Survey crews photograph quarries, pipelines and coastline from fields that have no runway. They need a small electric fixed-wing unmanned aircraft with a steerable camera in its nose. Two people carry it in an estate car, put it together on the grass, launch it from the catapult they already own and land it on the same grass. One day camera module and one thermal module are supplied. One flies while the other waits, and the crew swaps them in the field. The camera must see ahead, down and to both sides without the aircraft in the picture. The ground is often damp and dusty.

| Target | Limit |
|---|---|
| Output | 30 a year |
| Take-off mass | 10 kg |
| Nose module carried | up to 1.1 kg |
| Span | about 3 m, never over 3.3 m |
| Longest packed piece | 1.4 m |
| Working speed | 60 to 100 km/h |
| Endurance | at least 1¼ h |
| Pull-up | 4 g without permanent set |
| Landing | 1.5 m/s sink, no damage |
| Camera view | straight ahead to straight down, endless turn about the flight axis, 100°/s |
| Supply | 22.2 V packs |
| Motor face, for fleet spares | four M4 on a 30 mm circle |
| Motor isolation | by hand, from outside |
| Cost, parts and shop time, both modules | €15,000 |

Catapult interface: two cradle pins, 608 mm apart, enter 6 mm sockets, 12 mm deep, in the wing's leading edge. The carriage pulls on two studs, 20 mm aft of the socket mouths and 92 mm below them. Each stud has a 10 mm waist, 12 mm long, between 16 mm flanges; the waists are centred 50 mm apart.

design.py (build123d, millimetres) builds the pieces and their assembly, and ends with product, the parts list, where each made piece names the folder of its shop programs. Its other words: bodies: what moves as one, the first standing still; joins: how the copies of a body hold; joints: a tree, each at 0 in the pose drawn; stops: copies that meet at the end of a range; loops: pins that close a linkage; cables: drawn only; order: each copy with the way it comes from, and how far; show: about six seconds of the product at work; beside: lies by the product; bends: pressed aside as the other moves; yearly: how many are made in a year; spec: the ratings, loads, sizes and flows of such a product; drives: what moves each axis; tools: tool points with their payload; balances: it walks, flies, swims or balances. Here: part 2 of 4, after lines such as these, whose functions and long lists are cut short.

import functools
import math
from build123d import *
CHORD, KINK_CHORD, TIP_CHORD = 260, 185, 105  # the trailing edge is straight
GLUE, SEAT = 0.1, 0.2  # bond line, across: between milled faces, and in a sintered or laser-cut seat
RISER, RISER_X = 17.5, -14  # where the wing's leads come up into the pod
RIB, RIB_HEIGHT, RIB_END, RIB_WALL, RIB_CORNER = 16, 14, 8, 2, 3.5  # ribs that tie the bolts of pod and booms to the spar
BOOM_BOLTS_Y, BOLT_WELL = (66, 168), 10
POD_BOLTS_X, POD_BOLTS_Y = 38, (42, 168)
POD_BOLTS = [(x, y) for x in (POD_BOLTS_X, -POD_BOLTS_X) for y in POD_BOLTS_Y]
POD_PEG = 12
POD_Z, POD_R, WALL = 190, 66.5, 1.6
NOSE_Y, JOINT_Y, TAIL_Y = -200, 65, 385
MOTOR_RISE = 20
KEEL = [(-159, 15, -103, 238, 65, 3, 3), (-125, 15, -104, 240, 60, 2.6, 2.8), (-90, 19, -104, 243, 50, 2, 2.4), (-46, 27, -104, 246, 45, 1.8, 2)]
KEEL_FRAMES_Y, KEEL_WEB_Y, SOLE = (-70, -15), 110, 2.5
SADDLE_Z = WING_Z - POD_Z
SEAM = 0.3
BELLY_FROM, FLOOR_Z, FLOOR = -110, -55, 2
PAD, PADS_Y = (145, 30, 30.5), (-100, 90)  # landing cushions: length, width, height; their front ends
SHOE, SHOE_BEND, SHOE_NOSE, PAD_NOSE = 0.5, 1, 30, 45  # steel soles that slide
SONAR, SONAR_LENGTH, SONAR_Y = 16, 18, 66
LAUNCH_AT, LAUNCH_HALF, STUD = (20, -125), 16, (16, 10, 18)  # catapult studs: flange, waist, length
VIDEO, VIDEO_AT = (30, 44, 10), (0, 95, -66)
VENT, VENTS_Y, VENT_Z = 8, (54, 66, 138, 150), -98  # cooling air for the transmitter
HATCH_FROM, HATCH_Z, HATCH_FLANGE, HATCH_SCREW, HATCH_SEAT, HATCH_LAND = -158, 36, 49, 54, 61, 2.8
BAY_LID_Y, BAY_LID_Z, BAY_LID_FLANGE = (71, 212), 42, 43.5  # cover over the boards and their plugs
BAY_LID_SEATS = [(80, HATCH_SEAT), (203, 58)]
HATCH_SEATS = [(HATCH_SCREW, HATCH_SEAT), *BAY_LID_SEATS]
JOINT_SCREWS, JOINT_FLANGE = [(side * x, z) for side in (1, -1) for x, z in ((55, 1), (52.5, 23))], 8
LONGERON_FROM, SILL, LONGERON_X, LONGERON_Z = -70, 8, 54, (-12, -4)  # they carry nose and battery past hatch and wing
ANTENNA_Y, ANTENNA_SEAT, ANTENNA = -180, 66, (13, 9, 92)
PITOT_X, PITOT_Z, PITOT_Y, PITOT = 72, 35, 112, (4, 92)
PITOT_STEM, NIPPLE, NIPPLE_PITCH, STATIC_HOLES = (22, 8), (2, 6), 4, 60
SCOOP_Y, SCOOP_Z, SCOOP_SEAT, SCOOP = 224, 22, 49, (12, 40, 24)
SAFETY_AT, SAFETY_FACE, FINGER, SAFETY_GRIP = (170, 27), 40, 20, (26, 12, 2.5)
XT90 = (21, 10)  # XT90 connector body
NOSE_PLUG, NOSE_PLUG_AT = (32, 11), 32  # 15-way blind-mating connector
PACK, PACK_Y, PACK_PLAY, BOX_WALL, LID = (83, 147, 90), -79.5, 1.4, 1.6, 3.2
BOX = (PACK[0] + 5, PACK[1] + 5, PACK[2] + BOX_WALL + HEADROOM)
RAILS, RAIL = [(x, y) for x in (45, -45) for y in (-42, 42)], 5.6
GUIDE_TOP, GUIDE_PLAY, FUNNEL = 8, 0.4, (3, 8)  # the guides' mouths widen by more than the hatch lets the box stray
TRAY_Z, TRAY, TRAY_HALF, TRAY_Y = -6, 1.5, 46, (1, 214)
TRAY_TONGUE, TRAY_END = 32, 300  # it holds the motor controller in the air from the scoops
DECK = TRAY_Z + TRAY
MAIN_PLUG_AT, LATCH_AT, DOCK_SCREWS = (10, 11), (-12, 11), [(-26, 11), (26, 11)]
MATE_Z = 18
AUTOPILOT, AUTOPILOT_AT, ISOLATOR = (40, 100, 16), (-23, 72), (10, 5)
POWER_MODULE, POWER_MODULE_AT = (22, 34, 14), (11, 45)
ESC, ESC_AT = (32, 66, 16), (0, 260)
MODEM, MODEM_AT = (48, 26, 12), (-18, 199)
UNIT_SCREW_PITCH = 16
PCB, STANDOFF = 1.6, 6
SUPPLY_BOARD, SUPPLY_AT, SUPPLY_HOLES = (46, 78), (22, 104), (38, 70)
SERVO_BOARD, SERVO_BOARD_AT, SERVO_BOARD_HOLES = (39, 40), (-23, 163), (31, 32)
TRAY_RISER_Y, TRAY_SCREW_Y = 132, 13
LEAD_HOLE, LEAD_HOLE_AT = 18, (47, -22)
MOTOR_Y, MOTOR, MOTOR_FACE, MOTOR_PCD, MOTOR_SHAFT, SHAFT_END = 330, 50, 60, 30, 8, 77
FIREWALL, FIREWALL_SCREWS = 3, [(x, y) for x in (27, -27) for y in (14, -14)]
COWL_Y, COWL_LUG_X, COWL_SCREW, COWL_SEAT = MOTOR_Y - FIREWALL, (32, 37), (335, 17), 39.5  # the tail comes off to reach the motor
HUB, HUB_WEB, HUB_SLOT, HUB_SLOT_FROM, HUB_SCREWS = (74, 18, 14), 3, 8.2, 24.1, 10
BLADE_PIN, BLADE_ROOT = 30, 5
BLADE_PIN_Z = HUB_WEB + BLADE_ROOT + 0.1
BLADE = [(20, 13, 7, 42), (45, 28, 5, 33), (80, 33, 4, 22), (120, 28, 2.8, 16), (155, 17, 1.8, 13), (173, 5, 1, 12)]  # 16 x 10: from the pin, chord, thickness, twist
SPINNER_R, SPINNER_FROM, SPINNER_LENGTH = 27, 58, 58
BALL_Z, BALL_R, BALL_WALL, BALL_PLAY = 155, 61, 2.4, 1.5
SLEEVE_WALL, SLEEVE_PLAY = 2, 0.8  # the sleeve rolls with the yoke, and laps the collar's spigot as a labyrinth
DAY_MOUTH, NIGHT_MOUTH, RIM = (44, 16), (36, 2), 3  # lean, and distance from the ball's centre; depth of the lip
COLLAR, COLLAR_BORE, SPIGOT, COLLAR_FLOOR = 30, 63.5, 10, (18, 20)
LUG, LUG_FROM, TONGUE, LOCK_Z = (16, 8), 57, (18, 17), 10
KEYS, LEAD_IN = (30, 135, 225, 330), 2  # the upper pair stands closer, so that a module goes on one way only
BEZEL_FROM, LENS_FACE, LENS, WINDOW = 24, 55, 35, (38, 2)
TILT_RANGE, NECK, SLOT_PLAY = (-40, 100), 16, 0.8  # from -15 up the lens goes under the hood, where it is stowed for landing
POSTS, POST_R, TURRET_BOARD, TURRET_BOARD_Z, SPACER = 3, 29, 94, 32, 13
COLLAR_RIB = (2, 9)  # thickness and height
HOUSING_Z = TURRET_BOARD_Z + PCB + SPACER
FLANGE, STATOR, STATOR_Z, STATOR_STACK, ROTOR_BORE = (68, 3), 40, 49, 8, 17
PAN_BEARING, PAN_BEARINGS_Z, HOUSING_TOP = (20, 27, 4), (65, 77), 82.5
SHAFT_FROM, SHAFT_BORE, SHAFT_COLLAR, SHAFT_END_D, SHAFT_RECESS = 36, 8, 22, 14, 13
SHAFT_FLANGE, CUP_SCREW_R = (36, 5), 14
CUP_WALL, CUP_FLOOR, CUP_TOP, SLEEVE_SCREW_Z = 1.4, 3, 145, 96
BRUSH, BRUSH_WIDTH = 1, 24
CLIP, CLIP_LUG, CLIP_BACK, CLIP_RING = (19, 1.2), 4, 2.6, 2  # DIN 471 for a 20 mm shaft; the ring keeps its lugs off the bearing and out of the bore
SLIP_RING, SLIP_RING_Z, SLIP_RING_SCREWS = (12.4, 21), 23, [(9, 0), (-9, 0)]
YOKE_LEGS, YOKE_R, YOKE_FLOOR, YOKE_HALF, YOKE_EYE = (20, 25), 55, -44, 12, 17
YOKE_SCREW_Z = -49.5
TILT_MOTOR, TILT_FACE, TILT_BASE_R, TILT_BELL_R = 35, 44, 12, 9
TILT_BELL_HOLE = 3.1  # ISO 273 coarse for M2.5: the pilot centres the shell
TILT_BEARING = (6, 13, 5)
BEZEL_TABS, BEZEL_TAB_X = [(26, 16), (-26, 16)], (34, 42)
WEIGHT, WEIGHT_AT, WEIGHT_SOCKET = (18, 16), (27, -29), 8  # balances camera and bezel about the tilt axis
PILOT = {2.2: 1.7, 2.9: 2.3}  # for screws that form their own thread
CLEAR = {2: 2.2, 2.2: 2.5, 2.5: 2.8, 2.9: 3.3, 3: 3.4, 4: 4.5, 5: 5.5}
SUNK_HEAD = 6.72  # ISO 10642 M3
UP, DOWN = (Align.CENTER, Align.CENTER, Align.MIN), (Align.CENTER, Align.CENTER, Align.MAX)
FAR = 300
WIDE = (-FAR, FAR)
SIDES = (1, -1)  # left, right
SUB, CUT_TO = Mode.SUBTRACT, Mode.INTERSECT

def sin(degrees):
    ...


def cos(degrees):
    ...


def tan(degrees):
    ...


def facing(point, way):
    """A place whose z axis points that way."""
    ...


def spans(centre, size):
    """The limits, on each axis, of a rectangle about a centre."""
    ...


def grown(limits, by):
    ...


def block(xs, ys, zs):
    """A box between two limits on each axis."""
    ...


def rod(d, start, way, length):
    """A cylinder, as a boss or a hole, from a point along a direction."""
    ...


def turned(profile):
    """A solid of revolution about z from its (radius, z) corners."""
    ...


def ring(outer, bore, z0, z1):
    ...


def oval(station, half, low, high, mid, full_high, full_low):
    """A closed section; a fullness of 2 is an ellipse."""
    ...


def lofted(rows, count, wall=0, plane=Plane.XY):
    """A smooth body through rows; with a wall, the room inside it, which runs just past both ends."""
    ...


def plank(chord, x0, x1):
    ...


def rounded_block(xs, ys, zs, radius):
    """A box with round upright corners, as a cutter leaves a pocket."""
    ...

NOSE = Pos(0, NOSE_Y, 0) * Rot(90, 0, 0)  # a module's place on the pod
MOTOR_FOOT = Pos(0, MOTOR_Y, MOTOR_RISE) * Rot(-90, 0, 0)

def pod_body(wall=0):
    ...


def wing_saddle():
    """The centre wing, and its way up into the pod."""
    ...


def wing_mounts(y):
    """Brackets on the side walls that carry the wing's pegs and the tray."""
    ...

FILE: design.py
def wing_pegs(y):
    """The pegs that locate the wing, and the holes for their inserts."""
    feet = [(side * POD_BOLTS_X, y, SADDLE_Z + RIB_HEIGHT) for side in SIDES]
    r, high = POD_PEG / 2, TRAY_Z - 1 - feet[0][2]
    peg = turned([(0, 0), (r - 0.6, 0), (r, 0.6), (r, high), (0, high)])
    return [Pos(foot) * peg for foot in feet], [rod(6, foot, (0, 0, 1), 12) for foot in feet]


def joint_frame(y0, y1):
    return [block((side * (TRAY_HALF + 2), side * FAR), (y0, y1), WIDE) for side in SIDES]


def sector(r0, r1, width, zs, angle, lead_in=0):
    """A lug of a ring, on the side of +y before it is turned; its end at the second z may taper all round."""
    (root, tip), half = zs, width / 2
    neck = tip - math.copysign(1.5 * lead_in, tip - root)
    taper = lambda a, b: [(a, root), (b, root), *([(b, neck), (b - lead_in, tip), (a + lead_in, tip), (a, neck)] if lead_in else [(b, tip), (a, tip)])]
    flanks = Solid.extrude(Face(Wire.make_polygon([(x, 0, z) for x, z in taper(-half, half)])), (0, FAR, 0))
    return Rot(0, 0, angle) * (turned(taper(r0, r1)) & flanks)


def battery_guide(x, y):
    """A post on the floor with a web to the wall, and the funnelled groove in it."""
    side, y, (widen, depth) = math.copysign(1, x), PACK_Y + y, FUNNEL
    face, r = BOX[0] / 2 + GUIDE_PLAY, RAIL / 2 + GUIDE_PLAY
    outline = [(face, FLOOR_Z - 1), (face + 6, FLOOR_Z - 1), (face + 6, GUIDE_TOP - depth), (face + 8, GUIDE_TOP), (face + widen, GUIDE_TOP), (face, GUIDE_TOP - depth)]
    post = Solid.extrude(Face(Wire.make_polygon([(side * u, y - 7, z) for u, z in outline])), (0, 14, 0))
    web = block((side * (face + 5), side * FAR), (y - 1, y + 1), (FLOOR_Z - 1, GUIDE_TOP - depth - 4))
    groove = Pos(x, y) * turned([(0, FLOOR_Z), (r, FLOOR_Z), (r, GUIDE_TOP - depth), (r + widen, GUIDE_TOP), (0, GUIDE_TOP)])
    return post + web, groove


def make_front_shell():
    bolt_y = POD_BOLTS_Y[0]
    stop_y, stop_top = PACK_Y + BOX[1] / 2 + GUIDE_PLAY, TRAY_Z - 4
    stop = [(stop_y, FLOOR_Z - FLOOR), (1, FLOOR_Z - FLOOR), (1, stop_top), (stop_y + FUNNEL[0], stop_top), (stop_y, stop_top - FUNNEL[1])]
    guides, grooves = zip(*(battery_guide(x, y) for x, y in RAILS))
    with BuildPart() as room:
        add(pod_body(WALL))
        add(block(WIDE, (NOSE_Y - 1, NOSE_Y + 4), WIDE) - rod(100, (0, NOSE_Y + 2, 0), (0, 1, 0), 3), mode=SUB)  # closed nose bulkhead, with a thick rim
        add(NOSE * block((-NOSE_PLUG[0] / 2 - 2, NOSE_PLUG[0] / 2 + 2), (NOSE_PLUG_AT - 8, NOSE_PLUG_AT + 8), (-11, 0)), mode=SUB)
        add(block(WIDE, (HATCH_FROM, 0), (FLOOR_Z - FLOOR, FLOOR_Z)), mode=SUB)  # battery floor
        add(Solid.extrude(Face(Wire.make_polygon([(-FAR, y, z) for y, z in stop])), (2 * FAR, 0, 0)), mode=SUB)  # its rear stop
        add(guides, mode=SUB)
        for side in SIDES:
            add(block((side * HATCH_FLANGE, side * FAR), (HATCH_FROM - 3, FAR), (HATCH_Z - 3, HATCH_Z + 1)), mode=SUB)
            add(block((side * HATCH_FLANGE, side * FAR), (LONGERON_FROM, FAR), (HATCH_Z - SILL, HATCH_Z)), mode=SUB)
            add(block((side * LONGERON_X, side * FAR), (LONGERON_FROM, FAR), LONGERON_Z), mode=SUB)
        add(wing_mounts(bolt_y) + joint_frame(JOINT_Y - JOINT_FLANGE, JOINT_Y + 1), mode=SUB)
        add(rod(18, (0, ANTENNA_Y, ANTENNA_SEAT - 6), (0, 0, 1), 20), mode=SUB)
        add([block((side * 33, side * FAR), (TRAY_SCREW_Y - 5, TRAY_SCREW_Y + 5), (TRAY_Z - 10, TRAY_Z)) for side in SIDES], mode=SUB)
    pegs, peg_holes = wing_pegs(bolt_y)
    with BuildPart() as shell:
        add(pod_body())
        add(room.part, mode=SUB)
        add(block(WIDE, (JOINT_Y, 2 * FAR), WIDE), mode=SUB)
        add(block(WIDE, (HATCH_FROM, FAR), (HATCH_Z, FAR)), mode=SUB)
        add(block(WIDE, (BELLY_FROM - SEAM, FAR), (-FAR, FLOOR_Z - FLOOR)), mode=SUB)
        add(wing_saddle(), mode=SUB)
        add(pegs)
        add(peg_holes, mode=SUB)
        add(grooves, mode=SUB)
        add([rod(PILOT[2.9], (side * POD_BOLTS_X, TRAY_SCREW_Y, TRAY_Z), (0, 0, -1), 10) for side in SIDES], mode=SUB)
        add([rod(CLEAR[4], (x, JOINT_Y, z), (0, -1, 0), JOINT_FLANGE) for x, z in JOINT_SCREWS], mode=SUB)
        add([rod(7.6, (x, NOSE_Y - 1, z), (0, 1, 0), JOINT_Y - JOINT_FLANGE - NOSE_Y + 1) for x, z in JOINT_SCREWS], mode=SUB)  # for screw and driver
        for angle in (0, 180):  # tongues that the module is locked to
            add(NOSE * sector(LUG_FROM - 1, COLLAR_BORE - 0.2, TONGUE[0], (-1, TONGUE[1]), angle, LEAD_IN))
            add(NOSE * Rot(0, 0, angle) * rod(4, (0, LUG_FROM - 3, LOCK_Z), (0, 1, 0), 12), mode=SUB)
        add([NOSE * sector(LUG_FROM - 0.3, COLLAR_BORE, LUG[0] + 0.6, (-5, 1), angle) for angle in KEYS], mode=SUB)  # keyways
        add(NOSE * rounded_block((-NOSE_PLUG[0] / 2 - GLUE, NOSE_PLUG[0] / 2 + GLUE), (NOSE_PLUG_AT - NOSE_PLUG[1] / 2 - GLUE, NOSE_PLUG_AT + NOSE_PLUG[1] / 2 + GLUE), (-12, 1), 2), mode=SUB)
        add(rod(ANTENNA[0] + 1, (0, ANTENNA_Y, ANTENNA_SEAT), (0, 0, 1), 5), mode=SUB)
        add(rod(6.35 + SEAT, (0, ANTENNA_Y, ANTENNA_SEAT), (0, 0, -1), 8), mode=SUB)  # SMA bulkhead jack, 1/4-36
    return shell.part


def make_rear_shell():
    bolt_y = POD_BOLTS_Y[1]
    scoop_ys, scoop_zs = (SCOOP_Y, SCOOP_Y + SCOOP[1]), (SCOOP_Z - SCOOP[2] / 2, SCOOP_Z + SCOOP[2] / 2)
    (safety_ys, safety_zs), finger_zs = spans(SAFETY_AT, XT90), grown((SAFETY_AT[1],) * 2, FINGER / 2)
    stem_ys, stem_zs = spans((PITOT_Y, PITOT_Z), (PITOT_STEM[1] + SEAT, PITOT[0] + SEAT))
    (fore_y, _), (aft_y, aft_seat) = BAY_LID_SEATS
    arch_ys = (JOINT_Y - 1, BAY_LID_Y[0] + 1)
    tongue_slot = [(TRAY_END - 4, TRAY_Z - 1.5), (TRAY_END - 2, TRAY_Z), (TRAY_END + 0.5, TRAY_Z), (TRAY_END + 0.5, DECK + 0.2), (TRAY_END - 2, DECK + 0.2), (TRAY_END - 4, DECK + 1.5)]
    with BuildPart() as room:
        add(pod_body(WALL))
        add(wing_mounts(bolt_y) + joint_frame(JOINT_Y - 1, JOINT_Y + 11), mode=SUB)
        add(block(WIDE, arch_ys, (HATCH_SEAT - 9, FAR)), mode=SUB)  # arch between hatch and cover
        add([block((side * (BAY_LID_FLANGE - 7), side * FAR), arch_ys, (HATCH_Z, FAR)) for side in SIDES], mode=SUB)
        add(block(WIDE, (COWL_Y - 3, COWL_Y + 1), WIDE), mode=SUB)  # motor frame: the thrust presses the firewall on it
        for x, y in FIREWALL_SCREWS:
            add(MOTOR_FOOT * block((math.copysign(22, x), math.copysign(FAR, x)), (y - 5, y + 5), (-FIREWALL - 9, 0)), mode=SUB)
        add(block(WIDE, (TRAY_END - 4, TRAY_END + 2), (TRAY_Z - 2.5, DECK + 2.5)), mode=SUB)  # bar for the tray's tongue
        for side in SIDES:
            add(block((side * (TRAY_HALF - 3), side * FAR), (TRAY_Y[1] - 8, TRAY_Y[1] + 3), (TRAY_Z - 3, DECK + 2.5)), mode=SUB)  # tray slots
            add(block((side * (SCOOP_SEAT - WALL), side * FAR), grown(scoop_ys, 2), grown(scoop_zs, 2)), mode=SUB)
            add(block((side * BAY_LID_FLANGE, side * FAR), grown(BAY_LID_Y, 3), (BAY_LID_Z - 3, BAY_LID_Z + 1)), mode=SUB)
        add(block((SAFETY_FACE - 7, FAR), grown(safety_ys, 2), grown(safety_zs, 2)), mode=SUB)  # well of the safety plug
        add(block((SAFETY_FACE, FAR), grown(safety_ys, FINGER + WALL), grown(finger_zs, WALL)), mode=SUB)
        add(block((-7, 7), (BAY_LID_Y[1] - 1, BAY_LID_Y[1] + 6), (aft_seat - 8, FAR)), mode=SUB)
    pegs, peg_holes = wing_pegs(bolt_y)
    with BuildPart() as shell:
        add(pod_body())
        with BuildSketch(Plane.YZ.offset(40)):  # mast of the airspeed probe
            with Locations((PITOT_Y, PITOT_Z)):
                Ellipse(10, 3.8)
        extrude(amount=PITOT_X - 40)
        add(facing((PITOT_X, PITOT_Y, PITOT_Z), (0, 1, 0)) * turned([(0, -16), (3.4, -16), (4, -10), (4, 8), (1, 20), (0, 20)]))
        add(room.part, mode=SUB)
        add(block(WIDE, (JOINT_Y, COWL_Y), WIDE), mode=CUT_TO)
        for side in SIDES:  # lugs that centre and carry the cowl
            add(block([side * x for x in COWL_LUG_X], (COWL_Y - 1, COWL_SCREW[0] + 4), grown((COWL_SCREW[1],) * 2, 5)))
        add(rod(PILOT[2.2], (-FAR, *COWL_SCREW), (1, 0, 0), 2 * FAR), mode=SUB)
        add(wing_saddle(), mode=SUB)
        add(pegs)
        add(peg_holes, mode=SUB)
        add(block(WIDE, BAY_LID_Y, (BAY_LID_Z, FAR)), mode=SUB)
        add(rounded_block((-7, 7), (HATCH_SCREW - 6, fore_y + 6), (HATCH_SEAT - 8, HATCH_SEAT), 2))
        add(rounded_block((-7, 7), (aft_y - 6, BAY_LID_Y[1] + 4), (aft_seat - 8, aft_seat), 2))
        add([rod(4, (0, *seat), (0, 0, -1), 10) for seat in HATCH_SEATS], mode=SUB)
        add([rod(5, (x, JOINT_Y, z), (0, 1, 0), 12) for x, z in JOINT_SCREWS], mode=SUB)
        add(block((-TRAY_HALF - 0.3, TRAY_HALF + 0.3), (TRAY_Y[1] - 9, TRAY_Y[1] + 0.5), (TRAY_Z, DECK + 0.2)), mode=SUB)
        add(Solid.extrude(Face(Wire.make_polygon([(-TRAY_TONGUE / 2 - 3, y, z) for y, z in tongue_slot])), (TRAY_TONGUE + 6, 0, 0)), mode=SUB)
        add(MOTOR_FOOT * rod(MOTOR + 3, (0, 0, 0), (0, 0, -1), 14), mode=SUB)
        add(MOTOR_FOOT * rounded_block((-14, 14), (29, 40), (-8, 0), 4), mode=SUB)  # cooling air, under the motor
        add([MOTOR_FOOT * rod(4, (x, y, 0), (0, 0, -1), 13) for x, y in FIREWALL_SCREWS], mode=SUB)
        for side in SIDES:
            add(block((side * SCOOP_SEAT, side * FAR), grown(scoop_ys, 0.2), grown(scoop_zs, 0.2)), mode=SUB)
            add(block((side * 44, side * FAR), (SCOOP_Y + 4, SCOOP_Y + 30), grown(scoop_zs, -3)), mode=SUB)
        add(block((SAFETY_FACE - 8, FAR), grown(safety_ys, GLUE), grown(safety_zs, GLUE)), mode=SUB)
        add(block((SAFETY_FACE + WALL, FAR), grown(safety_ys, FINGER), finger_zs), mode=SUB)  # room for two fingers
        add(block((PITOT_X - PITOT_STEM[0] - 1, FAR), stem_ys, stem_zs), mode=SUB)  # the probe goes in from the side
        add(block((PITOT_X - (PITOT[0] + SEAT) / 2, FAR), (PITOT_Y - 17, PITOT_Y), stem_zs), mode=SUB)
    return shell.part


def make_cowl():
    y, z = COWL_SCREW
    with BuildPart() as room:
        add(pod_body(WALL))
        add([block((side * (COWL_LUG_X[1] + GLUE), side * FAR), (COWL_Y - 1, y + 5), (z - 6, z + 6)) for side in SIDES], mode=SUB)
    with BuildPart() as cowl:
        add(pod_body())
        add(room.part, mode=SUB)
        add(block(WIDE, (-FAR, COWL_Y + SEAM), WIDE), mode=SUB)
        add(rod(CLEAR[2.2], (-FAR, y, z), (1, 0, 0), 2 * FAR), mode=SUB)
        add([rod(4.8, (side * COWL_SEAT, y, z), (side, 0, 0), 5) for side in SIDES], mode=SUB)
        add([rounded_block((x - 3, x + 3), (MOTOR_Y + 12, MOTOR_Y + 38), (-40, MOTOR_RISE - 22), 2.5) for x in (-9, 0, 9)], mode=SUB)  # air outlets
    return cowl.part


def make_hatch():
    front, back = HATCH_FROM + 0.5, JOINT_Y - 1
    with BuildPart() as room:
        add(pod_body(WALL))
        for side in SIDES:
            add(block((side * HATCH_FLANGE, side * FAR), WIDE, (HATCH_Z - 1, FAR)), mode=SUB)
        add(rod(12, (0, HATCH_SCREW, HATCH_SEAT), (0, 0, 1), 10), mode=SUB)
        add(block((-10, 10), (front - 1, front + 8), (HATCH_SEAT, FAR)), mode=SUB)
    with BuildPart() as hatch:
        add(pod_body())
        add(room.part, mode=SUB)
        add(block(WIDE, (front, back), (HATCH_Z, FAR)), mode=CUT_TO)
        add(block((-10, 10), (front - 7, front + 6), (HATCH_SEAT, HATCH_SEAT + 2.9)))  # tongue
        for side in SIDES:  # tabs that centre it
            add(block((side * (HATCH_FLANGE - 1.8), side * (HATCH_FLANGE - 0.2)), (2, 22), (HATCH_Z - 4, HATCH_Z + 2)))
            add(block((side * (HATCH_FLANGE - 1), side * (HATCH_FLANGE + 1)), (2, 22), (HATCH_Z + 0.3, HATCH_Z + 2)))
        with Locations((0, HATCH_SCREW, HATCH_SEAT + 8)):
            CounterBoreHole(CLEAR[3] / 2, 3.1, 8 - HATCH_LAND, 10)
    return hatch.part


def make_board_cover():
    with BuildPart() as room:
        add(pod_body(WALL))
        for side in SIDES:
            add(block((side * BAY_LID_FLANGE, side * FAR), WIDE, (BAY_LID_Z - 1, FAR)), mode=SUB)
        add([rod(12, (0, *seat), (0, 0, 1), 10) for seat in BAY_LID_SEATS], mode=SUB)
    with BuildPart() as cover:
        add(pod_body())
        add(room.part, mode=SUB)
        add(block(WIDE, grown(BAY_LID_Y, -SEAM), (BAY_LID_Z, FAR)), mode=CUT_TO)
        with Locations(*[(0, y, z + 8) for y, z in BAY_LID_SEATS]):
            CounterBoreHole(CLEAR[3] / 2, 3.1, 8 - HATCH_LAND, 10)
    return cover.part


BELLY_SEAT = SADDLE_Z - 4
KEEL_SOLE = KEEL[0][0]


def make_belly():
    """Wing fairing and landing keel."""
    with BuildPart() as room:
        add(pod_body(WALL))
        add(lofted(KEEL, 6, WALL))
        add(block(WIDE, WIDE, (-FAR, KEEL_SOLE + SOLE)), mode=SUB)
        for x, y in POD_BOLTS:
            add(block((math.copysign(30, x), math.copysign(FAR, x)), (y - 8, y + 8), WIDE), mode=SUB)
        add([block(WIDE, (y - WALL / 2, y + WALL / 2), WIDE) for y in (*KEEL_FRAMES_Y, *POD_BOLTS_Y)], mode=SUB)  # frames, under battery floor and wing
        add(block(WIDE, (KEEL_WEB_Y - WALL / 2, KEEL_WEB_Y + WALL / 2), (-FAR, -85)), mode=SUB)
        add(rod(6, (0, KEEL_FRAMES_Y[0] - 2, KEEL_SOLE + SOLE + 3.5), (0, 1, 0), POD_BOLTS_Y[1] - KEEL_FRAMES_Y[0] + 4))  # limber holes
        add(block(WIDE, (VIDEO_AT[1] - 10, VIDEO_AT[1] + 10), (VIDEO_AT[2] - 2, VIDEO_AT[2])), mode=SUB)  # transmitter shelf
        add(rod(SONAR + 4, (0, SONAR_Y, KEEL_SOLE), (0, 0, 1), 10), mode=SUB)
    with BuildPart() as belly:
        add(pod_body())
        add(lofted(KEEL, 6))
        add(rounded_block(grown((0, 0), PAD[1] / 2 + 0.5), (PADS_Y[0] - 4, PADS_Y[1] + PAD[0] + 4), (KEEL_SOLE, KEEL_SOLE + SOLE), 4))
        add(room.part, mode=SUB)
        add(block(WIDE, (BELLY_FROM, CHORD), (-FAR, SADDLE_Z + 6)), mode=CUT_TO)
        add(block(WIDE, (-FAR, 0), (FLOOR_Z - FLOOR, FAR)), mode=SUB)
        add(Pos(0, -SEAM, SADDLE_Z) * plank(CHORD + 2 * SEAM, *WIDE), mode=SUB)
        add(block(WIDE, (CHORD / 2, FAR), (SADDLE_Z + 0.5, FAR)), mode=SUB)
        add(rod(STUD[0], (-LAUNCH_HALF, *LAUNCH_AT), (1, 0, 0), 2 * LAUNCH_HALF))
        add(rod(CLEAR[5], (-FAR, *LAUNCH_AT), (1, 0, 0), 2 * FAR), mode=SUB)
        for x, y in POD_BOLTS:
            add(block(*spans((x, y), (RIB + 1, 2 * RIB_END + 1)), (SADDLE_Z, SADDLE_Z + 5)), mode=SUB)  # seat of a rib
            add(rod(CLEAR[5], (x, y, 0), (0, 0, -1), 100), mode=SUB)
            add(rod(BOLT_WELL, (x, y, BELLY_SEAT), (0, 0, -1), 50), mode=SUB)
        add(rod(SONAR + SEAT, (0, SONAR_Y, KEEL_SOLE), (0, 0, 1), 12), mode=SUB)
        add([rod(4, (0, y, KEEL_SOLE), (0, 0, 1), 5) for y in (SONAR_Y - 16, SONAR_Y + 16)], mode=SUB)  # drains
        add([rod(VENT, (-FAR, y, VENT_Z), (1, 0, 0), 2 * FAR) for y in VENTS_Y], mode=SUB)
    return belly.part


def make_belly_pad():
    length, width, high = PAD
    with BuildPart() as pad:
        with BuildSketch(Plane.YZ):
            Polygon((0, 0), (high / tan(PAD_NOSE), -high), (length, -high), (length, 0), align=None)
        extrude(amount=width / 2, both=True)
    return pad.part


def make_belly_shoe():
    """From the pad's chin; its nose turns up along the pad's."""
    nose = (-SHOE_NOSE * cos(PAD_NOSE), SHOE_NOSE * sin(PAD_NOSE))
    with BuildPart() as shoe:
        with BuildSketch(Plane.YZ):
            with BuildLine():
                FilletPolyline(nose, (0, 0), (PAD[0] - PAD[2] / tan(PAD_NOSE), 0), radius=SHOE_BEND)
                offset(amount=SHOE, side=Side.RIGHT)
            make_face()
        extrude(amount=PAD[1] / 2, both=True)
    return shoe.part


def make_launch_stud():
    flange, waist, length = STUD[0] / 2, STUD[1] / 2, STUD[2]
    with BuildPart() as stud:
        add(turned([(2.5, 0), (flange, 0), (flange, 3), (waist, 3), (waist, length - 3), (flange, length - 3), (flange, length - 1), (flange - 1, length), (2.5, length)]))
    return stud.part


def make_scoop():
    out, length, high = SCOOP

    def duct(wall):
        ends = [(-wall, out - wall), (length / 2, 0.85 * out - wall), (length - 5 * wall, 0.3 * out - wall / 2)]
        half = high / 2 - wall
        arches = [[(-wall, y, -half), (0.4 * x, y, -half), (x, y, -half), (x, y, half), (0.4 * x, y, half), (-wall, y, half)] for y, x in ends]
        return Solid.make_loft([Wire([Edge.make_line(*p[:2]), Edge.make_bezier(p[1], *[(1.2 * q[0], *q[1:]) for q in p[2:4]], p[4]), Edge.make_line(*p[4:]), Edge.make_line(p[5], p[0])]) for p in arches])

    with BuildPart() as scoop:
        add(duct(0))
        add(duct(1.4), mode=SUB)
    return scoop.part


# ================================================================ battery and avionics
def make_battery_box():
    with BuildPart() as box:
        with BuildSketch():
            RectangleRounded(BOX[0], BOX[1], 2.5)
        extrude(amount=BOX[2])
        chamfer(box.faces().sort_by(Axis.Z)[0].edges(), 1)
        add([Pos(at) * turned([(0, 0), (RAIL / 2 - 1.2, 0), (RAIL / 2, 6), (RAIL / 2, BOX[2]), (0, BOX[2])]) for at in RAILS])  # rails with tapered feet
        with BuildSketch(Plane.XY.offset(BOX_WALL)):
            RectangleRounded(PACK[0] + PACK_PLAY, PACK[1] + PACK_PLAY, 1)
        extrude(amount=BOX[2], mode=SUB)
        with Locations(*[(x, y, BOX[2]) for x, y in RAILS]):
            Hole(PILOT[2.2] / 2, 8)
        add(block((MAIN_PLUG_AT[0] - 10, MAIN_PLUG_AT[0] + 10), (PACK[1] / 2 - 1, FAR), (BOX[2] - 16, FAR)), mode=SUB)  # notch for the leads
    return box.part


LID_Z = FLOOR_Z + BOX[2]
HANDLE_X, HANDLE_Y = 33, 40  # the cord pulls between the pack's weight and the plug's grip
KNOT, LID_TONGUE, LID_RIB = 3.5, 50, (4, 8)


def make_battery_lid():
    (plug_x, plug_y), (latch_x, latch_y) = [(x, y - PACK_Y) for x, y in (MAIN_PLUG_AT, LATCH_AT)]
    drop = LID_Z - MATE_Z
    xs, ys = spans((plug_x, plug_y), XT90)
    with BuildPart() as lid:
        with BuildSketch():
            RectangleRounded(BOX[0], BOX[1], 2.5)
            with Locations(*RAILS):
                Circle(RAIL / 2)
            with Locations((0, plug_y - 7)):
                RectangleRounded(LID_TONGUE, 30, 3)
        extrude(amount=LID)
        with BuildSketch(Plane.YZ.offset(LID_TONGUE / 2 - LID_RIB[0])):  # two ribs carry the tongue
            Polygon((8, LID), (plug_y + 4, LID), (plug_y - 4, LID + LID_RIB[1]), (RAILS[1][1], LID + LID_RIB[1]), align=None)
        mirror(extrude(amount=LID_RIB[0]), Plane.YZ)
        add(block((xs[0] - 2, xs[1] + 2), (ys[0] - 2, ys[1] + 2), (-drop + 4, 0)))  # holder of the plug
        add(block((xs[0] - GLUE, xs[1] + GLUE), (ys[0] - GLUE, ys[1] + GLUE), (-drop, 0)), mode=SUB)
        add(block((xs[0] + 1, xs[1] - 1), (ys[0] - 3, ys[0]), (-drop, 0)), mode=SUB)
        add(rod(11, (latch_x, latch_y, 0), (0, 0, -1), drop))
        with Locations((latch_x, latch_y)):
            Hole(CLEAR[4] / 2, 40)
        with Locations(*RAILS):
            Hole(CLEAR[2.2] / 2, 10)
        with Locations((HANDLE_X, HANDLE_Y), (-HANDLE_X, HANDLE_Y)):  # the handle's knots lie under two cups
            Cylinder(6, KNOT + 3, align=UP)
            Cylinder(4, KNOT, align=UP, mode=SUB)
            Hole(1.7, 10)
    return lid.part


def make_battery_dock():
    (plug_x, y), (latch_x, _) = MAIN_PLUG_AT, LATCH_AT
    xs, ys = spans(MAIN_PLUG_AT, XT90)
    high = MATE_Z - DECK
    with BuildPart() as dock:
        add(rounded_block((DOCK_SCREWS[0][0] - 5, DOCK_SCREWS[1][0] + 5), (y - 8, y + 8), (0, 10), 3))
        add(block((xs[0] - 2, xs[1] + 2), (ys[0] - 2, ys[1] + 2), (0, high - 4)))
        add(block((xs[0] - GLUE, xs[1] + GLUE), (ys[0] - GLUE, ys[1] + GLUE), (2, high)), mode=SUB)
        add(block((xs[0] + 1, xs[1] - 1), (ys[1], FAR), (2, high)), mode=SUB)  # way of the leads
        add(rod(11, (latch_x, y, 0), (0, 0, 1), high))
        add(rod(5, (latch_x, y, high), (0, 0, -1), 10), mode=SUB)
        with Locations(*DOCK_SCREWS):
            Hole(PILOT[2.9] / 2, 12)
    return dock.part


def corners(centre, pitch):
    return [(centre[0] + a * pitch[0] / 2, centre[1] + b * pitch[1] / 2) for a in SIDES for b in SIDES]


BOARD_POSTS = corners(SUPPLY_AT, SUPPLY_HOLES) + corners(SERVO_BOARD_AT, SERVO_BOARD_HOLES)
UNIT_SCREWS = [(x, y + side * UNIT_SCREW_PITCH / 2) for x, y in (POWER_MODULE_AT, ESC_AT, MODEM_AT) for side in SIDES]
TRAY_SCREWS = [(side * POD_BOLTS_X, TRAY_SCREW_Y) for side in SIDES]
ISOLATORS = corners(AUTOPILOT_AT, (26, 60))


def make_tray():
    with BuildPart() as tray:
        with BuildSketch():
            with Locations((0, sum(TRAY_Y) / 2)):
                RectangleRounded(2 * TRAY_HALF, TRAY_Y[1] - TRAY_Y[0], 3)
            with Locations((0, TRAY_END)):
                RectangleRounded(TRAY_TONGUE, TRAY_END - MODEM_AT[1], 3, align=(Align.CENTER, Align.MAX))
            with Locations(*BOARD_POSTS):
                Circle(4.2 / 2, mode=SUB)  # clinch standoffs M3
            with Locations(*UNIT_SCREWS, *DOCK_SCREWS, *TRAY_SCREWS):
                Circle(CLEAR[3] / 2, mode=SUB)
            with Locations((RISER_X - 4, TRAY_RISER_Y - 3)):
                SlotOverall(30, 24, mode=SUB)
            for centre, size in ((AUTOPILOT_AT, (30, 42)), (SUPPLY_AT, (28, 54)), (SERVO_BOARD_AT, (20, 22)), ((22, 176), (30, 52))):
                with Locations(centre):
                    RectangleRounded(*size, 5, mode=SUB)
        extrude(amount=TRAY)
    return tray.part


def circuit_board(size, pitch):
    with BuildPart() as board:
        with BuildSketch():
            RectangleRounded(*size, 2)
            with GridLocations(*pitch, 2, 2):
                Circle(3.2 / 2, mode=SUB)
        extrude(amount=PCB)
    return board.part


def make_supply_board():
    return circuit_board(SUPPLY_BOARD, SUPPLY_HOLES)


def make_servo_board():
    return circuit_board(SERVO_BOARD, SERVO_BOARD_HOLES)


def make_unit(size, tapped=False, fins=0):
    """A bought unit in a plain case, standing on z = 0."""
    with BuildPart() as unit:
        Box(*size, align=UP)
        fillet(unit.edges().filter_by(Axis.Z), 2)
        if tapped:
            with Locations((0, UNIT_SCREW_PITCH / 2), (0, -UNIT_SCREW_PITCH / 2)):
                Cylinder(1.5, 6, align=UP, mode=SUB)
        if fins:
            with Locations((0, 0, size[2])), GridLocations(size[0] / (fins + 1), 0, fins, 1):
                Box(2, size[1], 4, align=DOWN, mode=SUB)
    return unit.part


def make_connector(size, length, male, grip=None):
    """One half of a rectangular connector; the mating face is z = 0 and the body lies above it."""
    with BuildPart() as half:
        Box(*size, length, align=UP)
        fillet(half.edges().filter_by(Axis.Z), 2)
        if grip:
            with Locations((0, 0, length)):
                Box(*grip, align=UP)
            fillet(half.faces().sort_by(Axis.Z)[-1].edges(), 1)
        if male:
            Box(size[0] - 4, size[1] - 4, 6, align=DOWN)
            chamfer(half.faces().sort_by(Axis.Z)[0].edges(), 1)
        else:
            Box(size[0] - 3.8, size[1] - 3.8, 6.5, align=UP, mode=SUB)
    return half.part


def make_cylinder(d, length):
    with BuildPart() as part:
        Cylinder(d / 2, length, align=UP)
    return part.part


def make_antenna():
    foot, tip, length = ANTENNA[0] / 2, ANTENNA[1] / 2, ANTENNA[2]
    with BuildPart() as antenna:
        add(turned([(0, 7), (6.35 / 2, 7), (6.35 / 2, 0), (foot, 0), (foot, 30), (tip, length), (0, length)]))
        fillet(antenna.edges().filter_by(GeomType.CIRCLE).sort_by(Axis.Z)[-1], 3)
    return antenna.part


def make_antenna_jack():
    with BuildPart() as jack:
        add(turned([(0, -9), (6.35 / 2, -9), (6.35 / 2, 0), (5, 0), (5, 2), (6.35 / 2, 2), (6.35 / 2, 8), (0, 8)]))
    return jack.part


def make_pitot():
    """An L-shaped pitot-static probe: z runs forward from the stem, which points to -x and ends in two nipples."""
    r, (stem, width), ports = PITOT[0] / 2, PITOT_STEM, (-NIPPLE_PITCH / 2, NIPPLE_PITCH / 2)
    with BuildPart() as probe:
        add(turned([(0, -width / 2), (r, -width / 2), (r, PITOT[1] - 3), (1.1, PITOT[1]), (0, PITOT[1])]))
        add(block((-stem, 0), (-r, r), (-width / 2, width / 2)))
        add([rod(NIPPLE[0], (-stem, 0, z), (-1, 0, 0), NIPPLE[1]) for z in ports])
        add(rod(1.2, (0, 0, ports[0] - 1), (0, 0, 1), FAR), mode=SUB)  # total pressure
        add(ring(3.2, 2, ports[1] - 1, STATIC_HOLES + 1), mode=SUB)  # static pressure
        add([rod(0.6, (1.3 * cos(a), 1.3 * sin(a), STATIC_HOLES), (cos(a), sin(a), 0), r) for a in range(45, 360, 90)], mode=SUB)
        add([rod(1, (x, 0, z), (-1, 0, 0), FAR) for x, z in zip((0, -1.2), ports)], mode=SUB)
    return probe.part


# ================================================================ propulsion
MOTOR_SCREWS = [(MOTOR_PCD / 2 * cos(a), MOTOR_PCD / 2 * sin(a)) for a in range(45, 360, 90)]  # 4 x M4 on a 30 mm circle


def make_firewall():
    with BuildPart() as plate:
        with BuildSketch():
            RectangleRounded(63, 39, 6)
            with Locations(*MOTOR_SCREWS):
                Circle(CLEAR[4] / 2, mode=SUB)
            with Locations(*FIREWALL_SCREWS):
                Circle(CLEAR[3] / 2, mode=SUB)
            Circle(6, mode=SUB)
            with Locations((21, 0), (-21, 0)):  # cooling air and the motor's leads
                SlotOverall(18, 9, rotation=90, mode=SUB)
        extrude(amount=-FIREWALL)
    return plate.part


def make_motor_stator():
    with BuildPart() as stator:
        add(turned([(4.03, 0), (24, 0), (24, 6), (12, 8), (12, 12), (20.5, 12), (20.5, 48), (4.03, 48)]))
        with Locations(*MOTOR_SCREWS):
            Cylinder(2, 6, align=UP, mode=SUB)
        with Locations((0, 0, 30)), PolarLocations(20, 12):
            Box(6, 2, 36, mode=SUB)
    return stator.part


def make_motor_bell():
    r, shaft = MOTOR / 2, MOTOR_SHAFT / 2
    with BuildPart() as bell:
        add(turned([(0, 1), (shaft, 1), (shaft, 48.1), (8, 48.1), (8, 51), (21, 50), (21, 9), (r, 9), (r, 52), (15, 57), (15, MOTOR_FACE), (shaft, MOTOR_FACE), (shaft, SHAFT_END), (0, SHAFT_END)]))
        with Locations(*[(side * HUB_SCREWS, 0, MOTOR_FACE) for side in SIDES]):
            Hole(1.5, 8)
        with Locations((0, 0, SHAFT_END)):
            Hole(1.5, 10)
        with Locations((0, 0, 54)), PolarLocations(17.5, 6, 30):
            Cylinder(2.4, 12, mode=SUB)
    return bell.part

def make_hub():
    length, width, high = HUB
    with BuildPart() as hub:
        with BuildSketch():
            RectangleRounded(length, width, 3)
        extrude(amount=high)
        for side in SIDES:  # forks: the floor stops the open blade, the end wall the folded one
            add(rounded_block((side * HUB_SLOT_FROM, side * length), (-HUB_SLOT / 2, HUB_SLOT / 2), (HUB_WEB, high + 1), 2), mode=SUB)
            add(rod(3.1, (side * BLADE_PIN, -width, BLADE_PIN_Z), (0, 1, 0), 2 * width), mode=SUB)
        Hole(MOTOR_SHAFT / 2 + 0.015, high)
        with Locations((HUB_SCREWS, 0), (-HUB_SCREWS, 0)):
            Hole(CLEAR[3] / 2, high)
    return hub.part


def make_blade():
    """Folded: it points along z from its pin, which lies along y."""
    half = HUB_SLOT / 2 - 0.1
    sections = [(9, 7, 8.6, 0), *BLADE]
    with BuildPart() as blade:
        with BuildSketch(Plane.XZ):
            Circle(BLADE_ROOT)
            Rectangle(2 * BLADE_ROOT, 11, align=(Align.CENTER, Align.MIN))
        extrude(amount=half, both=True)
        fillet([edge for face in blade.faces().filter_by(Axis.Y) for edge in face.edges()], 2)
        add(Solid.make_loft([Rot(0, 0, twist) * oval(z, thick / 2, -0.55 * chord, 0.45 * chord, 0.1 * chord, 2, 1.7) for z, chord, thick, twist in sections]))
        mirror(about=Plane.YZ, mode=Mode.REPLACE)  # a pusher's hand
        add(rod(3.1, (0, -10, 0), (0, 1, 0), 20), mode=SUB)
    return blade.part


SPINNER_SEAT = SHAFT_END - SPINNER_FROM + 4


def make_spinner():
    def cone(wall):
        r, length = SPINNER_R - wall, SPINNER_LENGTH - 2 * wall
        side = Edge.make_bezier((r, 0, -wall), (r - 1, 0, 0.45 * length), (0.45 * r, 0, length), (0, 0, length))
        return Solid.revolve(Face(Wire([side, Edge.make_line((0, 0, length), (0, 0, -wall)), Edge.make_line((0, 0, -wall), (r, 0, -wall))])), 360, Axis.Z)

    foot = SHAFT_END - SPINNER_FROM
    with BuildPart() as room:
        add(cone(WALL))
        add(rod(13, (0, 0, foot - 2.5), (0, 0, 1), SPINNER_LENGTH), mode=SUB)
    with BuildPart() as spinner:
        add(cone(0))
        add(room.part, mode=SUB)
        for side in SIDES:  # slots for the hub and the blades' roots
            add(block((side * 18, side * FAR), (-HUB[1] / 2 - 0.2, HUB[1] / 2 + 0.2), (-1, 36)), mode=SUB)
        add(rod(MOTOR_SHAFT + 0.2, (0, 0, 0), (0, 0, 1), foot), mode=SUB)
        with Locations((0, 0, SPINNER_LENGTH)):
            CounterBoreHole(CLEAR[3] / 2, 3.1, SPINNER_LENGTH - SPINNER_SEAT, SPINNER_LENGTH)
    return spinner.part


# ================================================================ nose modules: z is the pan axis, x the tilt axis, and the mouth leans to -y
POST_PLACES = [(POST_R * cos(a), POST_R * sin(a)) for a in range(30, 360, 360 // POSTS)]
SLEEVE_R, SOCKET_R = POD_R - SLEEVE_WALL, BALL_R + BALL_PLAY
SPIGOT_R = SLEEVE_R - SLEEVE_PLAY


def make_collar():
    low, high = COLLAR_FLOOR
    xs, ys = spans((0, NOSE_PLUG_AT), NOSE_PLUG)
    top, inner = COLLAR + SPIGOT, SPIGOT_R - WALL
    with BuildPart() as collar:
        add(turned([(COLLAR_BORE + 1, 0), (POD_R - 0.5, 0), (POD_R, 0.5), (POD_R, COLLAR), (SPIGOT_R, COLLAR), (SPIGOT_R, top - 1), (SPIGOT_R - 0.7, top), (inner, top), (inner, high), (0, high), (0, low), (COLLAR_BORE, low), (COLLAR_BORE, 1.5)]))
        for angle in KEYS:  # keys, on which a spare module also stands
            add(sector(LUG_FROM, COLLAR_BORE - 0.3, LUG[0], (1, -LUG[1]), angle, LEAD_IN))
            add(sector(LUG_FROM, COLLAR_BORE + 1, LUG[0], (0.5, low + 1), angle))
        with Locations(*[(x, y, low) for x, y in POST_PLACES]):
            Cylinder(4.5, TURRET_BOARD_Z - low, align=UP)
        with BuildSketch(Plane.XY.offset(high)):  # three ribs, each from wall to wall through two posts, carry the turret's overhang
            with PolarLocations((POST_R + COLLAR_RIB[0]) / 2, POSTS, 90):
                Rectangle(COLLAR_RIB[0], 2 * POD_R)
            Circle(inner + WALL / 2, mode=CUT_TO)
        extrude(amount=COLLAR_RIB[1])
        add([rod(4, (x, y, TURRET_BOARD_Z), (0, 0, -1), 8) for x, y in POST_PLACES], mode=SUB)
        add(rod(26, (0, 0, low), (0, 0, 1), SLIP_RING_Z - low))
        add(rod(9, (0, 0, 0), (0, 0, 1), COLLAR), mode=SUB)
        add([rod(PILOT[2.2], (x, y, 0), (0, 0, 1), COLLAR) for x, y in SLIP_RING_SCREWS], mode=SUB)
        add(rounded_block(grown(xs, 2), grown(ys, 2), (4, low + 1), 3))  # holder of the plug
        add(rounded_block(grown(xs, GLUE), grown(ys, GLUE), (0, low), 2), mode=SUB)
        add(rounded_block(grown(xs, -3), grown(ys, -1), (0, COLLAR), 2), mode=SUB)
        add(rod(LEAD_HOLE, (*LEAD_HOLE_AT, low - 1), (0, 0, 1), 5), mode=SUB)  # the slip ring's plug passes
        for side in SIDES:
            with Locations(facing((0, side * POD_R, LOCK_Z), (0, side, 0))):
                CounterSinkHole(CLEAR[3] / 2, SUNK_HEAD / 2, 4, 90)
    return collar.part


def capsule(r, z0):
    with BuildPart() as body:
        with BuildSketch(Plane.XZ):
            with BuildLine():
                Polyline((0, BALL_Z + r), (0, z0), (r, z0), (r, BALL_Z))
                RadiusArc((r, BALL_Z), (0, BALL_Z + r), -r)
            make_face()
        revolve(axis=Axis.Z)
    return body.part


def mouth_slab(mouth, zs):
    """What lies between two heights over a mouth's plane."""
    slant, cut = mouth
    return Pos(0, 0, BALL_Z) * Rot(slant, 0, 0) * block(WIDE, WIDE, [cut + z for z in zs])


def make_sleeve(mouth, seam=None):
    """Its lip stops at the cup's brim and nowhere reaches behind the ball, so that it slides off forwards."""
    with BuildPart() as room:
        add(capsule(SLEEVE_R, 0))
        add(mouth_slab(mouth, (-RIM, FAR)) & block(WIDE, WIDE, (CUP_TOP + SEAM, FAR)), mode=SUB)
        add(capsule(SOCKET_R, 0))
    with BuildPart() as sleeve:
        add(capsule(POD_R, COLLAR + SLEEVE_PLAY))
        add(room.part, mode=SUB)
        add(mouth_slab(mouth, (0, FAR)), mode=SUB)
        if seam:
            back, width, depth = seam
            add(mouth_slab(mouth, (-back - width, -back)) - capsule(POD_R - depth, 0), mode=SUB)
        add(rod(CLEAR[2.2], (-FAR, 0, SLEEVE_SCREW_Z), (1, 0, 0), 2 * FAR), mode=SUB)
    return sleeve.part


def make_cup(mouth):
    """The ball's socket: it carries the sleeve, fills the mouth's chin, and shuts the airstream out of the pan drive and the pod."""
    r, floor, centre = SLEEVE_R - GLUE, FLANGE_TOP + CUP_FLOOR, (0, 0, BALL_Z)
    ball = lambda radius: Pos(centre) * Solid.make_sphere(radius)
    driver = (0, 0, BALL_Z + YOKE_SCREW_Z)
    with BuildPart() as cup:
        add(ball(SOCKET_R + CUP_WALL))
        add(ring(2 * r, 2 * SOCKET_R - 6, CUP_TOP - 4, CUP_TOP))  # brim
        add(mouth_slab(mouth, (-RIM, RIM)))
        add(rod(SHAFT_FLANGE[0] + 4, (0, 0, FLANGE_TOP - 2), (0, 0, 1), 14))
        for way in ((1, 0, 0), (-1, 0, 0)):  # arms for the sleeve's screws
            add(rod(6, (r * way[0], 0, SLEEVE_SCREW_Z), (-way[0], 0, 0), 10))
            add(block((0, way[0] * r), (-1, 1), (SLEEVE_SCREW_Z - 3, SLEEVE_SCREW_Z + 12)))
        add(rod(9.5, driver, (0, 1, 0), r))  # tube for the driver, which the sleeve closes
        add(block((-1, 1), (0, -r), (SLEEVE_SCREW_Z - 3, SLEEVE_SCREW_Z + 12)))
        add(rod(2 * r, (0, 0, 0), (0, 0, 1), CUP_TOP), mode=CUT_TO)
        add([ball(SOCKET_R), mouth_slab(mouth, (0, FAR))], mode=SUB)
        add(rod(SHAFT_FLANGE[0] + SEAT, (0, 0, 0), (0, 0, 1), FLANGE_TOP), mode=SUB)
        add(rod(NECK + SEAT, (0, 0, 0), (0, 0, 1), BALL_Z), mode=SUB)
        add(rod(6.5, driver, (0, 1, 0), FAR), mode=SUB)
        with Locations(*[(x, y, floor + 10) for x, y in CUP_SCREWS]):
            CounterBoreHole(CLEAR[3] / 2, 3.1, 10, 20)
        add([rod(PILOT[2.2], (side * r, 0, SLEEVE_SCREW_Z), (-side, 0, 0), 9) for side in SIDES], mode=SUB)
    return cup.part


def make_turret_board():
    with BuildPart() as board:
        with BuildSketch():
            Circle(TURRET_BOARD / 2)
            Circle(SLIP_RING[0] / 2 + 0.5, mode=SUB)
            with Locations(*POST_PLACES):
                Circle(3.2 / 2, mode=SUB)
        extrude(amount=PCB)
    return board.part


STATOR_SEAT = STATOR_Z + STATOR_STACK
BEARING_TOP = PAN_BEARINGS_Z[1] + PAN_BEARING[2]
HOUSING_BORE = [(STATOR / 2 + 0.55, HOUSING_Z), (STATOR / 2 + 0.05, HOUSING_Z + 0.5), (STATOR / 2 + 0.05, STATOR_SEAT), (19.2, STATOR_SEAT), (19.2, PAN_BEARINGS_Z[0] - 1), (PAN_BEARING[1] / 2 + 0.5, PAN_BEARINGS_Z[0] - 1), (PAN_BEARING[1] / 2 + 0.01, PAN_BEARINGS_Z[0] - 0.5), (PAN_BEARING[1] / 2 + 0.01, BEARING_TOP), (12.6, BEARING_TOP), (12.6, HOUSING_TOP)]
HOUSING_OUTSIDE = [(15, HOUSING_TOP), (15.5, HOUSING_TOP - 0.5), (15.5, PAN_BEARINGS_Z[0] + 2), (21, PAN_BEARINGS_Z[0] + 2), (22, PAN_BEARINGS_Z[0] + 1), (22, HOUSING_Z + FLANGE[1]), (FLANGE[0] / 2, HOUSING_Z + FLANGE[1]), (FLANGE[0] / 2, HOUSING_Z)]


def make_pan_housing():
    with BuildPart() as housing:
        add(turned(HOUSING_BORE + HOUSING_OUTSIDE))
        with Locations(*POST_PLACES):
            Hole(CLEAR[3] / 2, FAR)
    return housing.part


ROTOR_TOP, SLIP_RING_TOP = STATOR_SEAT + 2, SLIP_RING_Z + SLIP_RING[1] + 0.5
NECK_TOP, SHAFT_TOP = BALL_Z - YOKE_R, BALL_Z + YOKE_FLOOR - 0.5
CLIP_Z, FLANGE_TOP = PAN_BEARINGS_Z[0] - CLIP_RING, HOUSING_TOP + 1 + SHAFT_FLANGE[1]
CLIP_GROOVE = (CLIP_Z - CLIP[1] - 0.1, CLIP_Z)
CUP_SCREWS = [(CUP_SCREW_R * cos(a), CUP_SCREW_R * sin(a)) for a in range(30, 360, 120)]
ROTOR_SEAT_R, JOURNAL_R, SHAFT_END_R = ROTOR_BORE / 2 - 0.02, PAN_BEARING[0] / 2 - 0.01, SHAFT_END_D / 2 - 0.02
SHAFT_LOWER = [(ROTOR_SEAT_R - 0.5, SHAFT_FROM), (ROTOR_SEAT_R, SHAFT_FROM + 0.5), (ROTOR_SEAT_R, ROTOR_TOP), (JOURNAL_R - 0.5, ROTOR_TOP), (JOURNAL_R, ROTOR_TOP + 0.5), (JOURNAL_R, BEARING_TOP), (SHAFT_COLLAR / 2, BEARING_TOP), (SHAFT_COLLAR / 2, HOUSING_TOP + 1), (SHAFT_FLANGE[0] / 2, HOUSING_TOP + 1)]
SHAFT_UPPER = [(SHAFT_FLANGE[0] / 2, FLANGE_TOP - 0.5), (SHAFT_FLANGE[0] / 2 - 0.5, FLANGE_TOP), (NECK / 2, FLANGE_TOP), (NECK / 2, NECK_TOP), (SHAFT_END_R, NECK_TOP), (SHAFT_END_R, SHAFT_TOP - 0.5), (SHAFT_END_R - 0.5, SHAFT_TOP)]


def make_pan_shaft():
    with BuildPart() as shaft:
        add(turned([(SHAFT_BORE / 2, SHAFT_FROM), *SHAFT_LOWER, *SHAFT_UPPER, (SHAFT_BORE / 2, SHAFT_TOP)]))
        add(ring(SHAFT_COLLAR, CLIP[0], *CLIP_GROOVE), mode=SUB)
        add(rod(SHAFT_RECESS, (0, 0, 0), (0, 0, 1), SLIP_RING_TOP), mode=SUB)  # for the slip ring's body
        add([rod(3, (x, y, 0), (0, 0, 1), FLANGE_TOP) for x, y in CUP_SCREWS], mode=SUB)
        add(rod(3, (0, 0, BALL_Z + YOKE_SCREW_Z), (0, 1, 0), NECK), mode=SUB)  # the yoke's cross screw
    return shaft.part


SPACER_RING, SPACER_LENGTH = (PAN_BEARING[0] + 2.4, PAN_BEARING[0] + 0.1), PAN_BEARINGS_Z[1] - PAN_BEARINGS_Z[0] - PAN_BEARING[2]


def make_ring(outer, bore, length):
    with BuildPart() as part:
        add(ring(outer, bore, 0, length))
    return part.part


def make_grommet():
    r = SHAFT_BORE / 2
    with BuildPart() as grommet:
        add(turned([(r - 1, -5), (r, -5), (r, 0), (r + 1.5, 0), (r + 1.5, 1.5), (r - 0.5, 1.5), (r - 1, 1)]))
    return grommet.part


def make_circlip():
    inner, gap = CLIP[0] / 2, 3.6
    across = (gap + CLIP_LUG) / 2
    with BuildPart() as clip:
        with BuildSketch() as flat:
            with Locations((0, 0.2 * CLIP_BACK)):
                Circle(inner + 0.8 * CLIP_BACK)
            with Locations((-across, -0.6 * inner), (across, -0.6 * inner)):
                Rectangle(CLIP_LUG, inner + CLIP_LUG, align=(Align.CENTER, Align.MAX))
            Circle(inner + CLIP_LUG, mode=CUT_TO)
            Circle(inner, mode=SUB)
            Rectangle(gap, inner + 2 * CLIP_LUG, align=(Align.CENTER, Align.MAX), mode=SUB)
            fillet(flat.vertices(), 0.15 * CLIP_BACK)
            down = math.sqrt((inner + CLIP_LUG - 2) ** 2 - across**2)
            with Locations((-across, -down), (across, -down)):
                Circle(1, mode=SUB)  # for the pliers
        extrude(amount=CLIP[1])
    return clip.part


def make_pan_stator():
    with BuildPart() as stator:
        add(turned([(12.75, 0), (14, 0), (15, -3.6), (17.5, -3.6), (18.5, 0), (STATOR / 2, 0), (STATOR / 2, STATOR_STACK), (18.5, STATOR_STACK), (17.5, STATOR_STACK + 3.6), (15, STATOR_STACK + 3.6), (14, STATOR_STACK), (12.75, STATOR_STACK)]))
        with PolarLocations(12.75, 12):
            Box(2.2, 1.2, STATOR_STACK, align=UP, mode=SUB)
    return stator.part


def make_slip_ring():
    with BuildPart() as stator:
        add(turned([(0, 0), (12, 0), (12, 2), (SLIP_RING[0] / 2, 2), (SLIP_RING[0] / 2, SLIP_RING[1]), (3.03, SLIP_RING[1]), (3.03, 6), (0, 6)]))
        with Locations(*SLIP_RING_SCREWS):
            Hole(CLEAR[2.2] / 2, 3)
    return stator.part


def make_slip_ring_rotor():
    top, r = SLIP_RING[1] + 0.1, SHAFT_BORE / 2 - 0.05
    with BuildPart() as rotor:
        add(turned([(0, 6.1), (3, 6.1), (3, top), (r, top), (r, top + 7), (0, top + 7)]))
    return rotor.part


TILT_BASE_SCREWS = [(TILT_BASE_R * cos(a), TILT_BASE_R * sin(a)) for a in range(45, 360, 90)]
TILT_BELL_SCREWS = [(TILT_BELL_R * cos(a), TILT_BELL_R * sin(a)) for a in range(90, 450, 120)]


def make_yoke():
    """About the ball's centre."""
    inner, outer = YOKE_LEGS
    with BuildPart() as yoke:
        with BuildSketch(Plane.XZ) as arch:
            Circle(YOKE_R + 1)
            with Locations((0, YOKE_R)):
                Rectangle(2 * outer, 4 * YOKE_R, mode=CUT_TO)
            with Locations((0, YOKE_FLOOR)):
                RectangleRounded(2 * inner, 2 * YOKE_R, 9, align=(Align.CENTER, Align.MIN), mode=SUB)
        extrude(amount=YOKE_EYE + 1, both=True)
        with BuildSketch(Plane.YZ):
            Circle(YOKE_EYE)
            Polygon((-YOKE_EYE + 0.2, -2), (-YOKE_HALF, YOKE_FLOOR), (-YOKE_HALF, -YOKE_R), (YOKE_HALF, -YOKE_R), (YOKE_HALF, YOKE_FLOOR), (YOKE_EYE - 0.2, -2), align=None)
        extrude(amount=outer + 1, both=True, mode=CUT_TO)
        Sphere(BALL_R - BALL_WALL - BRUSH - 1, rotation=(0, 90, 0), mode=CUT_TO)
        add(rod(TILT_BEARING[1] + 4, (-outer, 0, 0), (-1, 0, 0), 1.5))
        add(rod(TILT_BEARING[1] + 0.05, (-outer - 1.5, 0, 0), (1, 0, 0), TILT_BEARING[2]), mode=SUB)
        add(rod(11, (-FAR, 0, 0), (1, 0, 0), 2 * FAR), mode=SUB)
        add(rod(13, (-FAR, 0, -27), (1, 0, 0), 2 * FAR), mode=SUB)  # lightening
        for y, z in TILT_BASE_SCREWS:
            add(rod(CLEAR[2.5], (0, y, z), (1, 0, 0), FAR), mode=SUB)
            add(rod(4.4, (0, y, z), (-1, 0, 0), FAR), mode=SUB)  # for the driver
        add(rod(SHAFT_END_D + 0.05, (0, 0, -FAR), (0, 0, 1), FAR + YOKE_FLOOR + 1), mode=SUB)
        add(rod(3.1, (0, 0, YOKE_SCREW_Z), (0, 1, 0), FAR), mode=SUB)
    return yoke.part


def make_tilt_stator():
    with BuildPart() as stator:
        add(turned([(2.53, 0), (TILT_MOTOR / 2, 0), (TILT_MOTOR / 2, 5), (14, 5), (14, 13), (2.53, 13)]))
        with Locations(*TILT_BASE_SCREWS):
            Cylinder(1.25, 4.5, align=UP, mode=SUB)
    return stator.part


def make_tilt_bell():
    r, face = TILT_MOTOR / 2, TILT_FACE - YOKE_LEGS[1]
    with BuildPart() as bell:
        add(turned([(0, 1), (2.5, 1), (2.5, 13.1), (5, 13.1), (5, 13.6), (14.4, 13.6), (14.4, 5.5), (r, 5.5), (r, face - 1), (r - 1, face), (4, face), (4, face + 1.5), (0, face + 1.5)]))
        with Locations(*[(x, y, face) for x, y in TILT_BELL_SCREWS]):
            Hole(1.25, 4.5)
    return bell.part


def ball_half(side):
    """One half shell, about the ball's centre, with the lens along z."""
    half = NECK / 2 + SLOT_PLAY
    ways = [(0, -sin(tilt), -cos(tilt)) for tilt in TILT_RANGE]
    socket = (side * (WEIGHT_AT[0] + WEIGHT[1] - WEIGHT_SOCKET), 0, WEIGHT_AT[1])
    with BuildPart() as room:
        Sphere(BALL_R - BALL_WALL, rotation=(0, 90, 0))
        add(rod(26, (TILT_FACE, 0, 0), (1, 0, 0), BALL_R) if side > 0 else rod(12, (-YOKE_LEGS[1] - 3, 0, 0), (-1, 0, 0), BALL_R), mode=SUB)
        add([rod(9, (side * (BEZEL_TAB_X[1] + 0.1), y, z), (side, 0, 0), BALL_R) for y, z in BEZEL_TABS], mode=SUB)
        add(rod(WEIGHT[0] + 3, socket, (side, 0, 0), BALL_R), mode=SUB)
    with BuildPart() as shell:
        Sphere(BALL_R, rotation=(0, 90, 0))
        add(room.part, mode=SUB)
        add(block((side * 0.1, side * FAR), WIDE, (-FAR, BEZEL_FROM)), mode=CUT_TO)
        with BuildSketch(Plane.YZ):  # slot for the pan shaft
            middle = (0, -sin(sum(TILT_RANGE) / 2), -cos(sum(TILT_RANGE) / 2))
            Polygon((0, 0), *[(FAR * way[1], FAR * way[2]) for way in (ways[1], middle, ways[0])], align=None)
        extrude(amount=half, both=True, mode=SUB)
        add([rod(2 * half + 0.2, (0, 0, 0), way, FAR) for way in ways], mode=SUB)
        add(rod(WEIGHT[0] + SEAT, socket, (side, 0, 0), WEIGHT_SOCKET), mode=SUB)
        for y, z in BEZEL_TABS:
            add(rod(CLEAR[2.2], (0, y, z), (side, 0, 0), FAR), mode=SUB)
            add(rod(5, (side * (BEZEL_TAB_X[1] + 3), y, z), (side, 0, 0), FAR), mode=SUB)
        if side > 0:
            add(rod(8.1, (0, 0, 0), (1, 0, 0), TILT_FACE + 2), mode=SUB)  # pilot of the motor's bell
            for y, z in TILT_BELL_SCREWS:
                add(rod(TILT_BELL_HOLE, (0, y, z), (1, 0, 0), FAR), mode=SUB)
                add(rod(5.2, (TILT_FACE + 4.5, y, z), (1, 0, 0), FAR), mode=SUB)
        else:
            add(rod(TILT_BEARING[0] + SEAT, (0, 0, 0), (-1, 0, 0), YOKE_LEGS[0] + 21), mode=SUB)
    return shell.part


def make_slot_brush(tilt):
    """Two rows of bristles that close the ball's slot from inside; they are parted where the shaft stands."""
    r, (start, end) = BALL_R - BALL_WALL - 0.02, grown(TILT_RANGE, 11)
    with BuildPart() as brush:
        Sphere(r, rotation=(0, 90, 0))
        Sphere(r - BRUSH, rotation=(0, 90, 0), mode=SUB)
        with BuildSketch(Plane.YZ):
            Polygon((0, 0), *[(-FAR * sin(a), -FAR * cos(a)) for a in (end, (start + end) / 2, start)], align=None)
        extrude(amount=BRUSH_WIDTH / 2, both=True, mode=CUT_TO)
        add(rod(NECK + SEAT, (0, 0, 0), (0, -sin(tilt), -cos(tilt)), FAR), mode=SUB)
    return brush.part


def make_balance_weight():
    r, length = WEIGHT[0] / 2, WEIGHT[1]
    with BuildPart() as weight:
        add(turned([(0, 0), (r, 0), (r, length - 0.5), (r - 0.5, length), (0, length)]))
    return weight.part


def make_motor_shell():
    return ball_half(1)


def make_pivot_shell():
    return ball_half(-1)
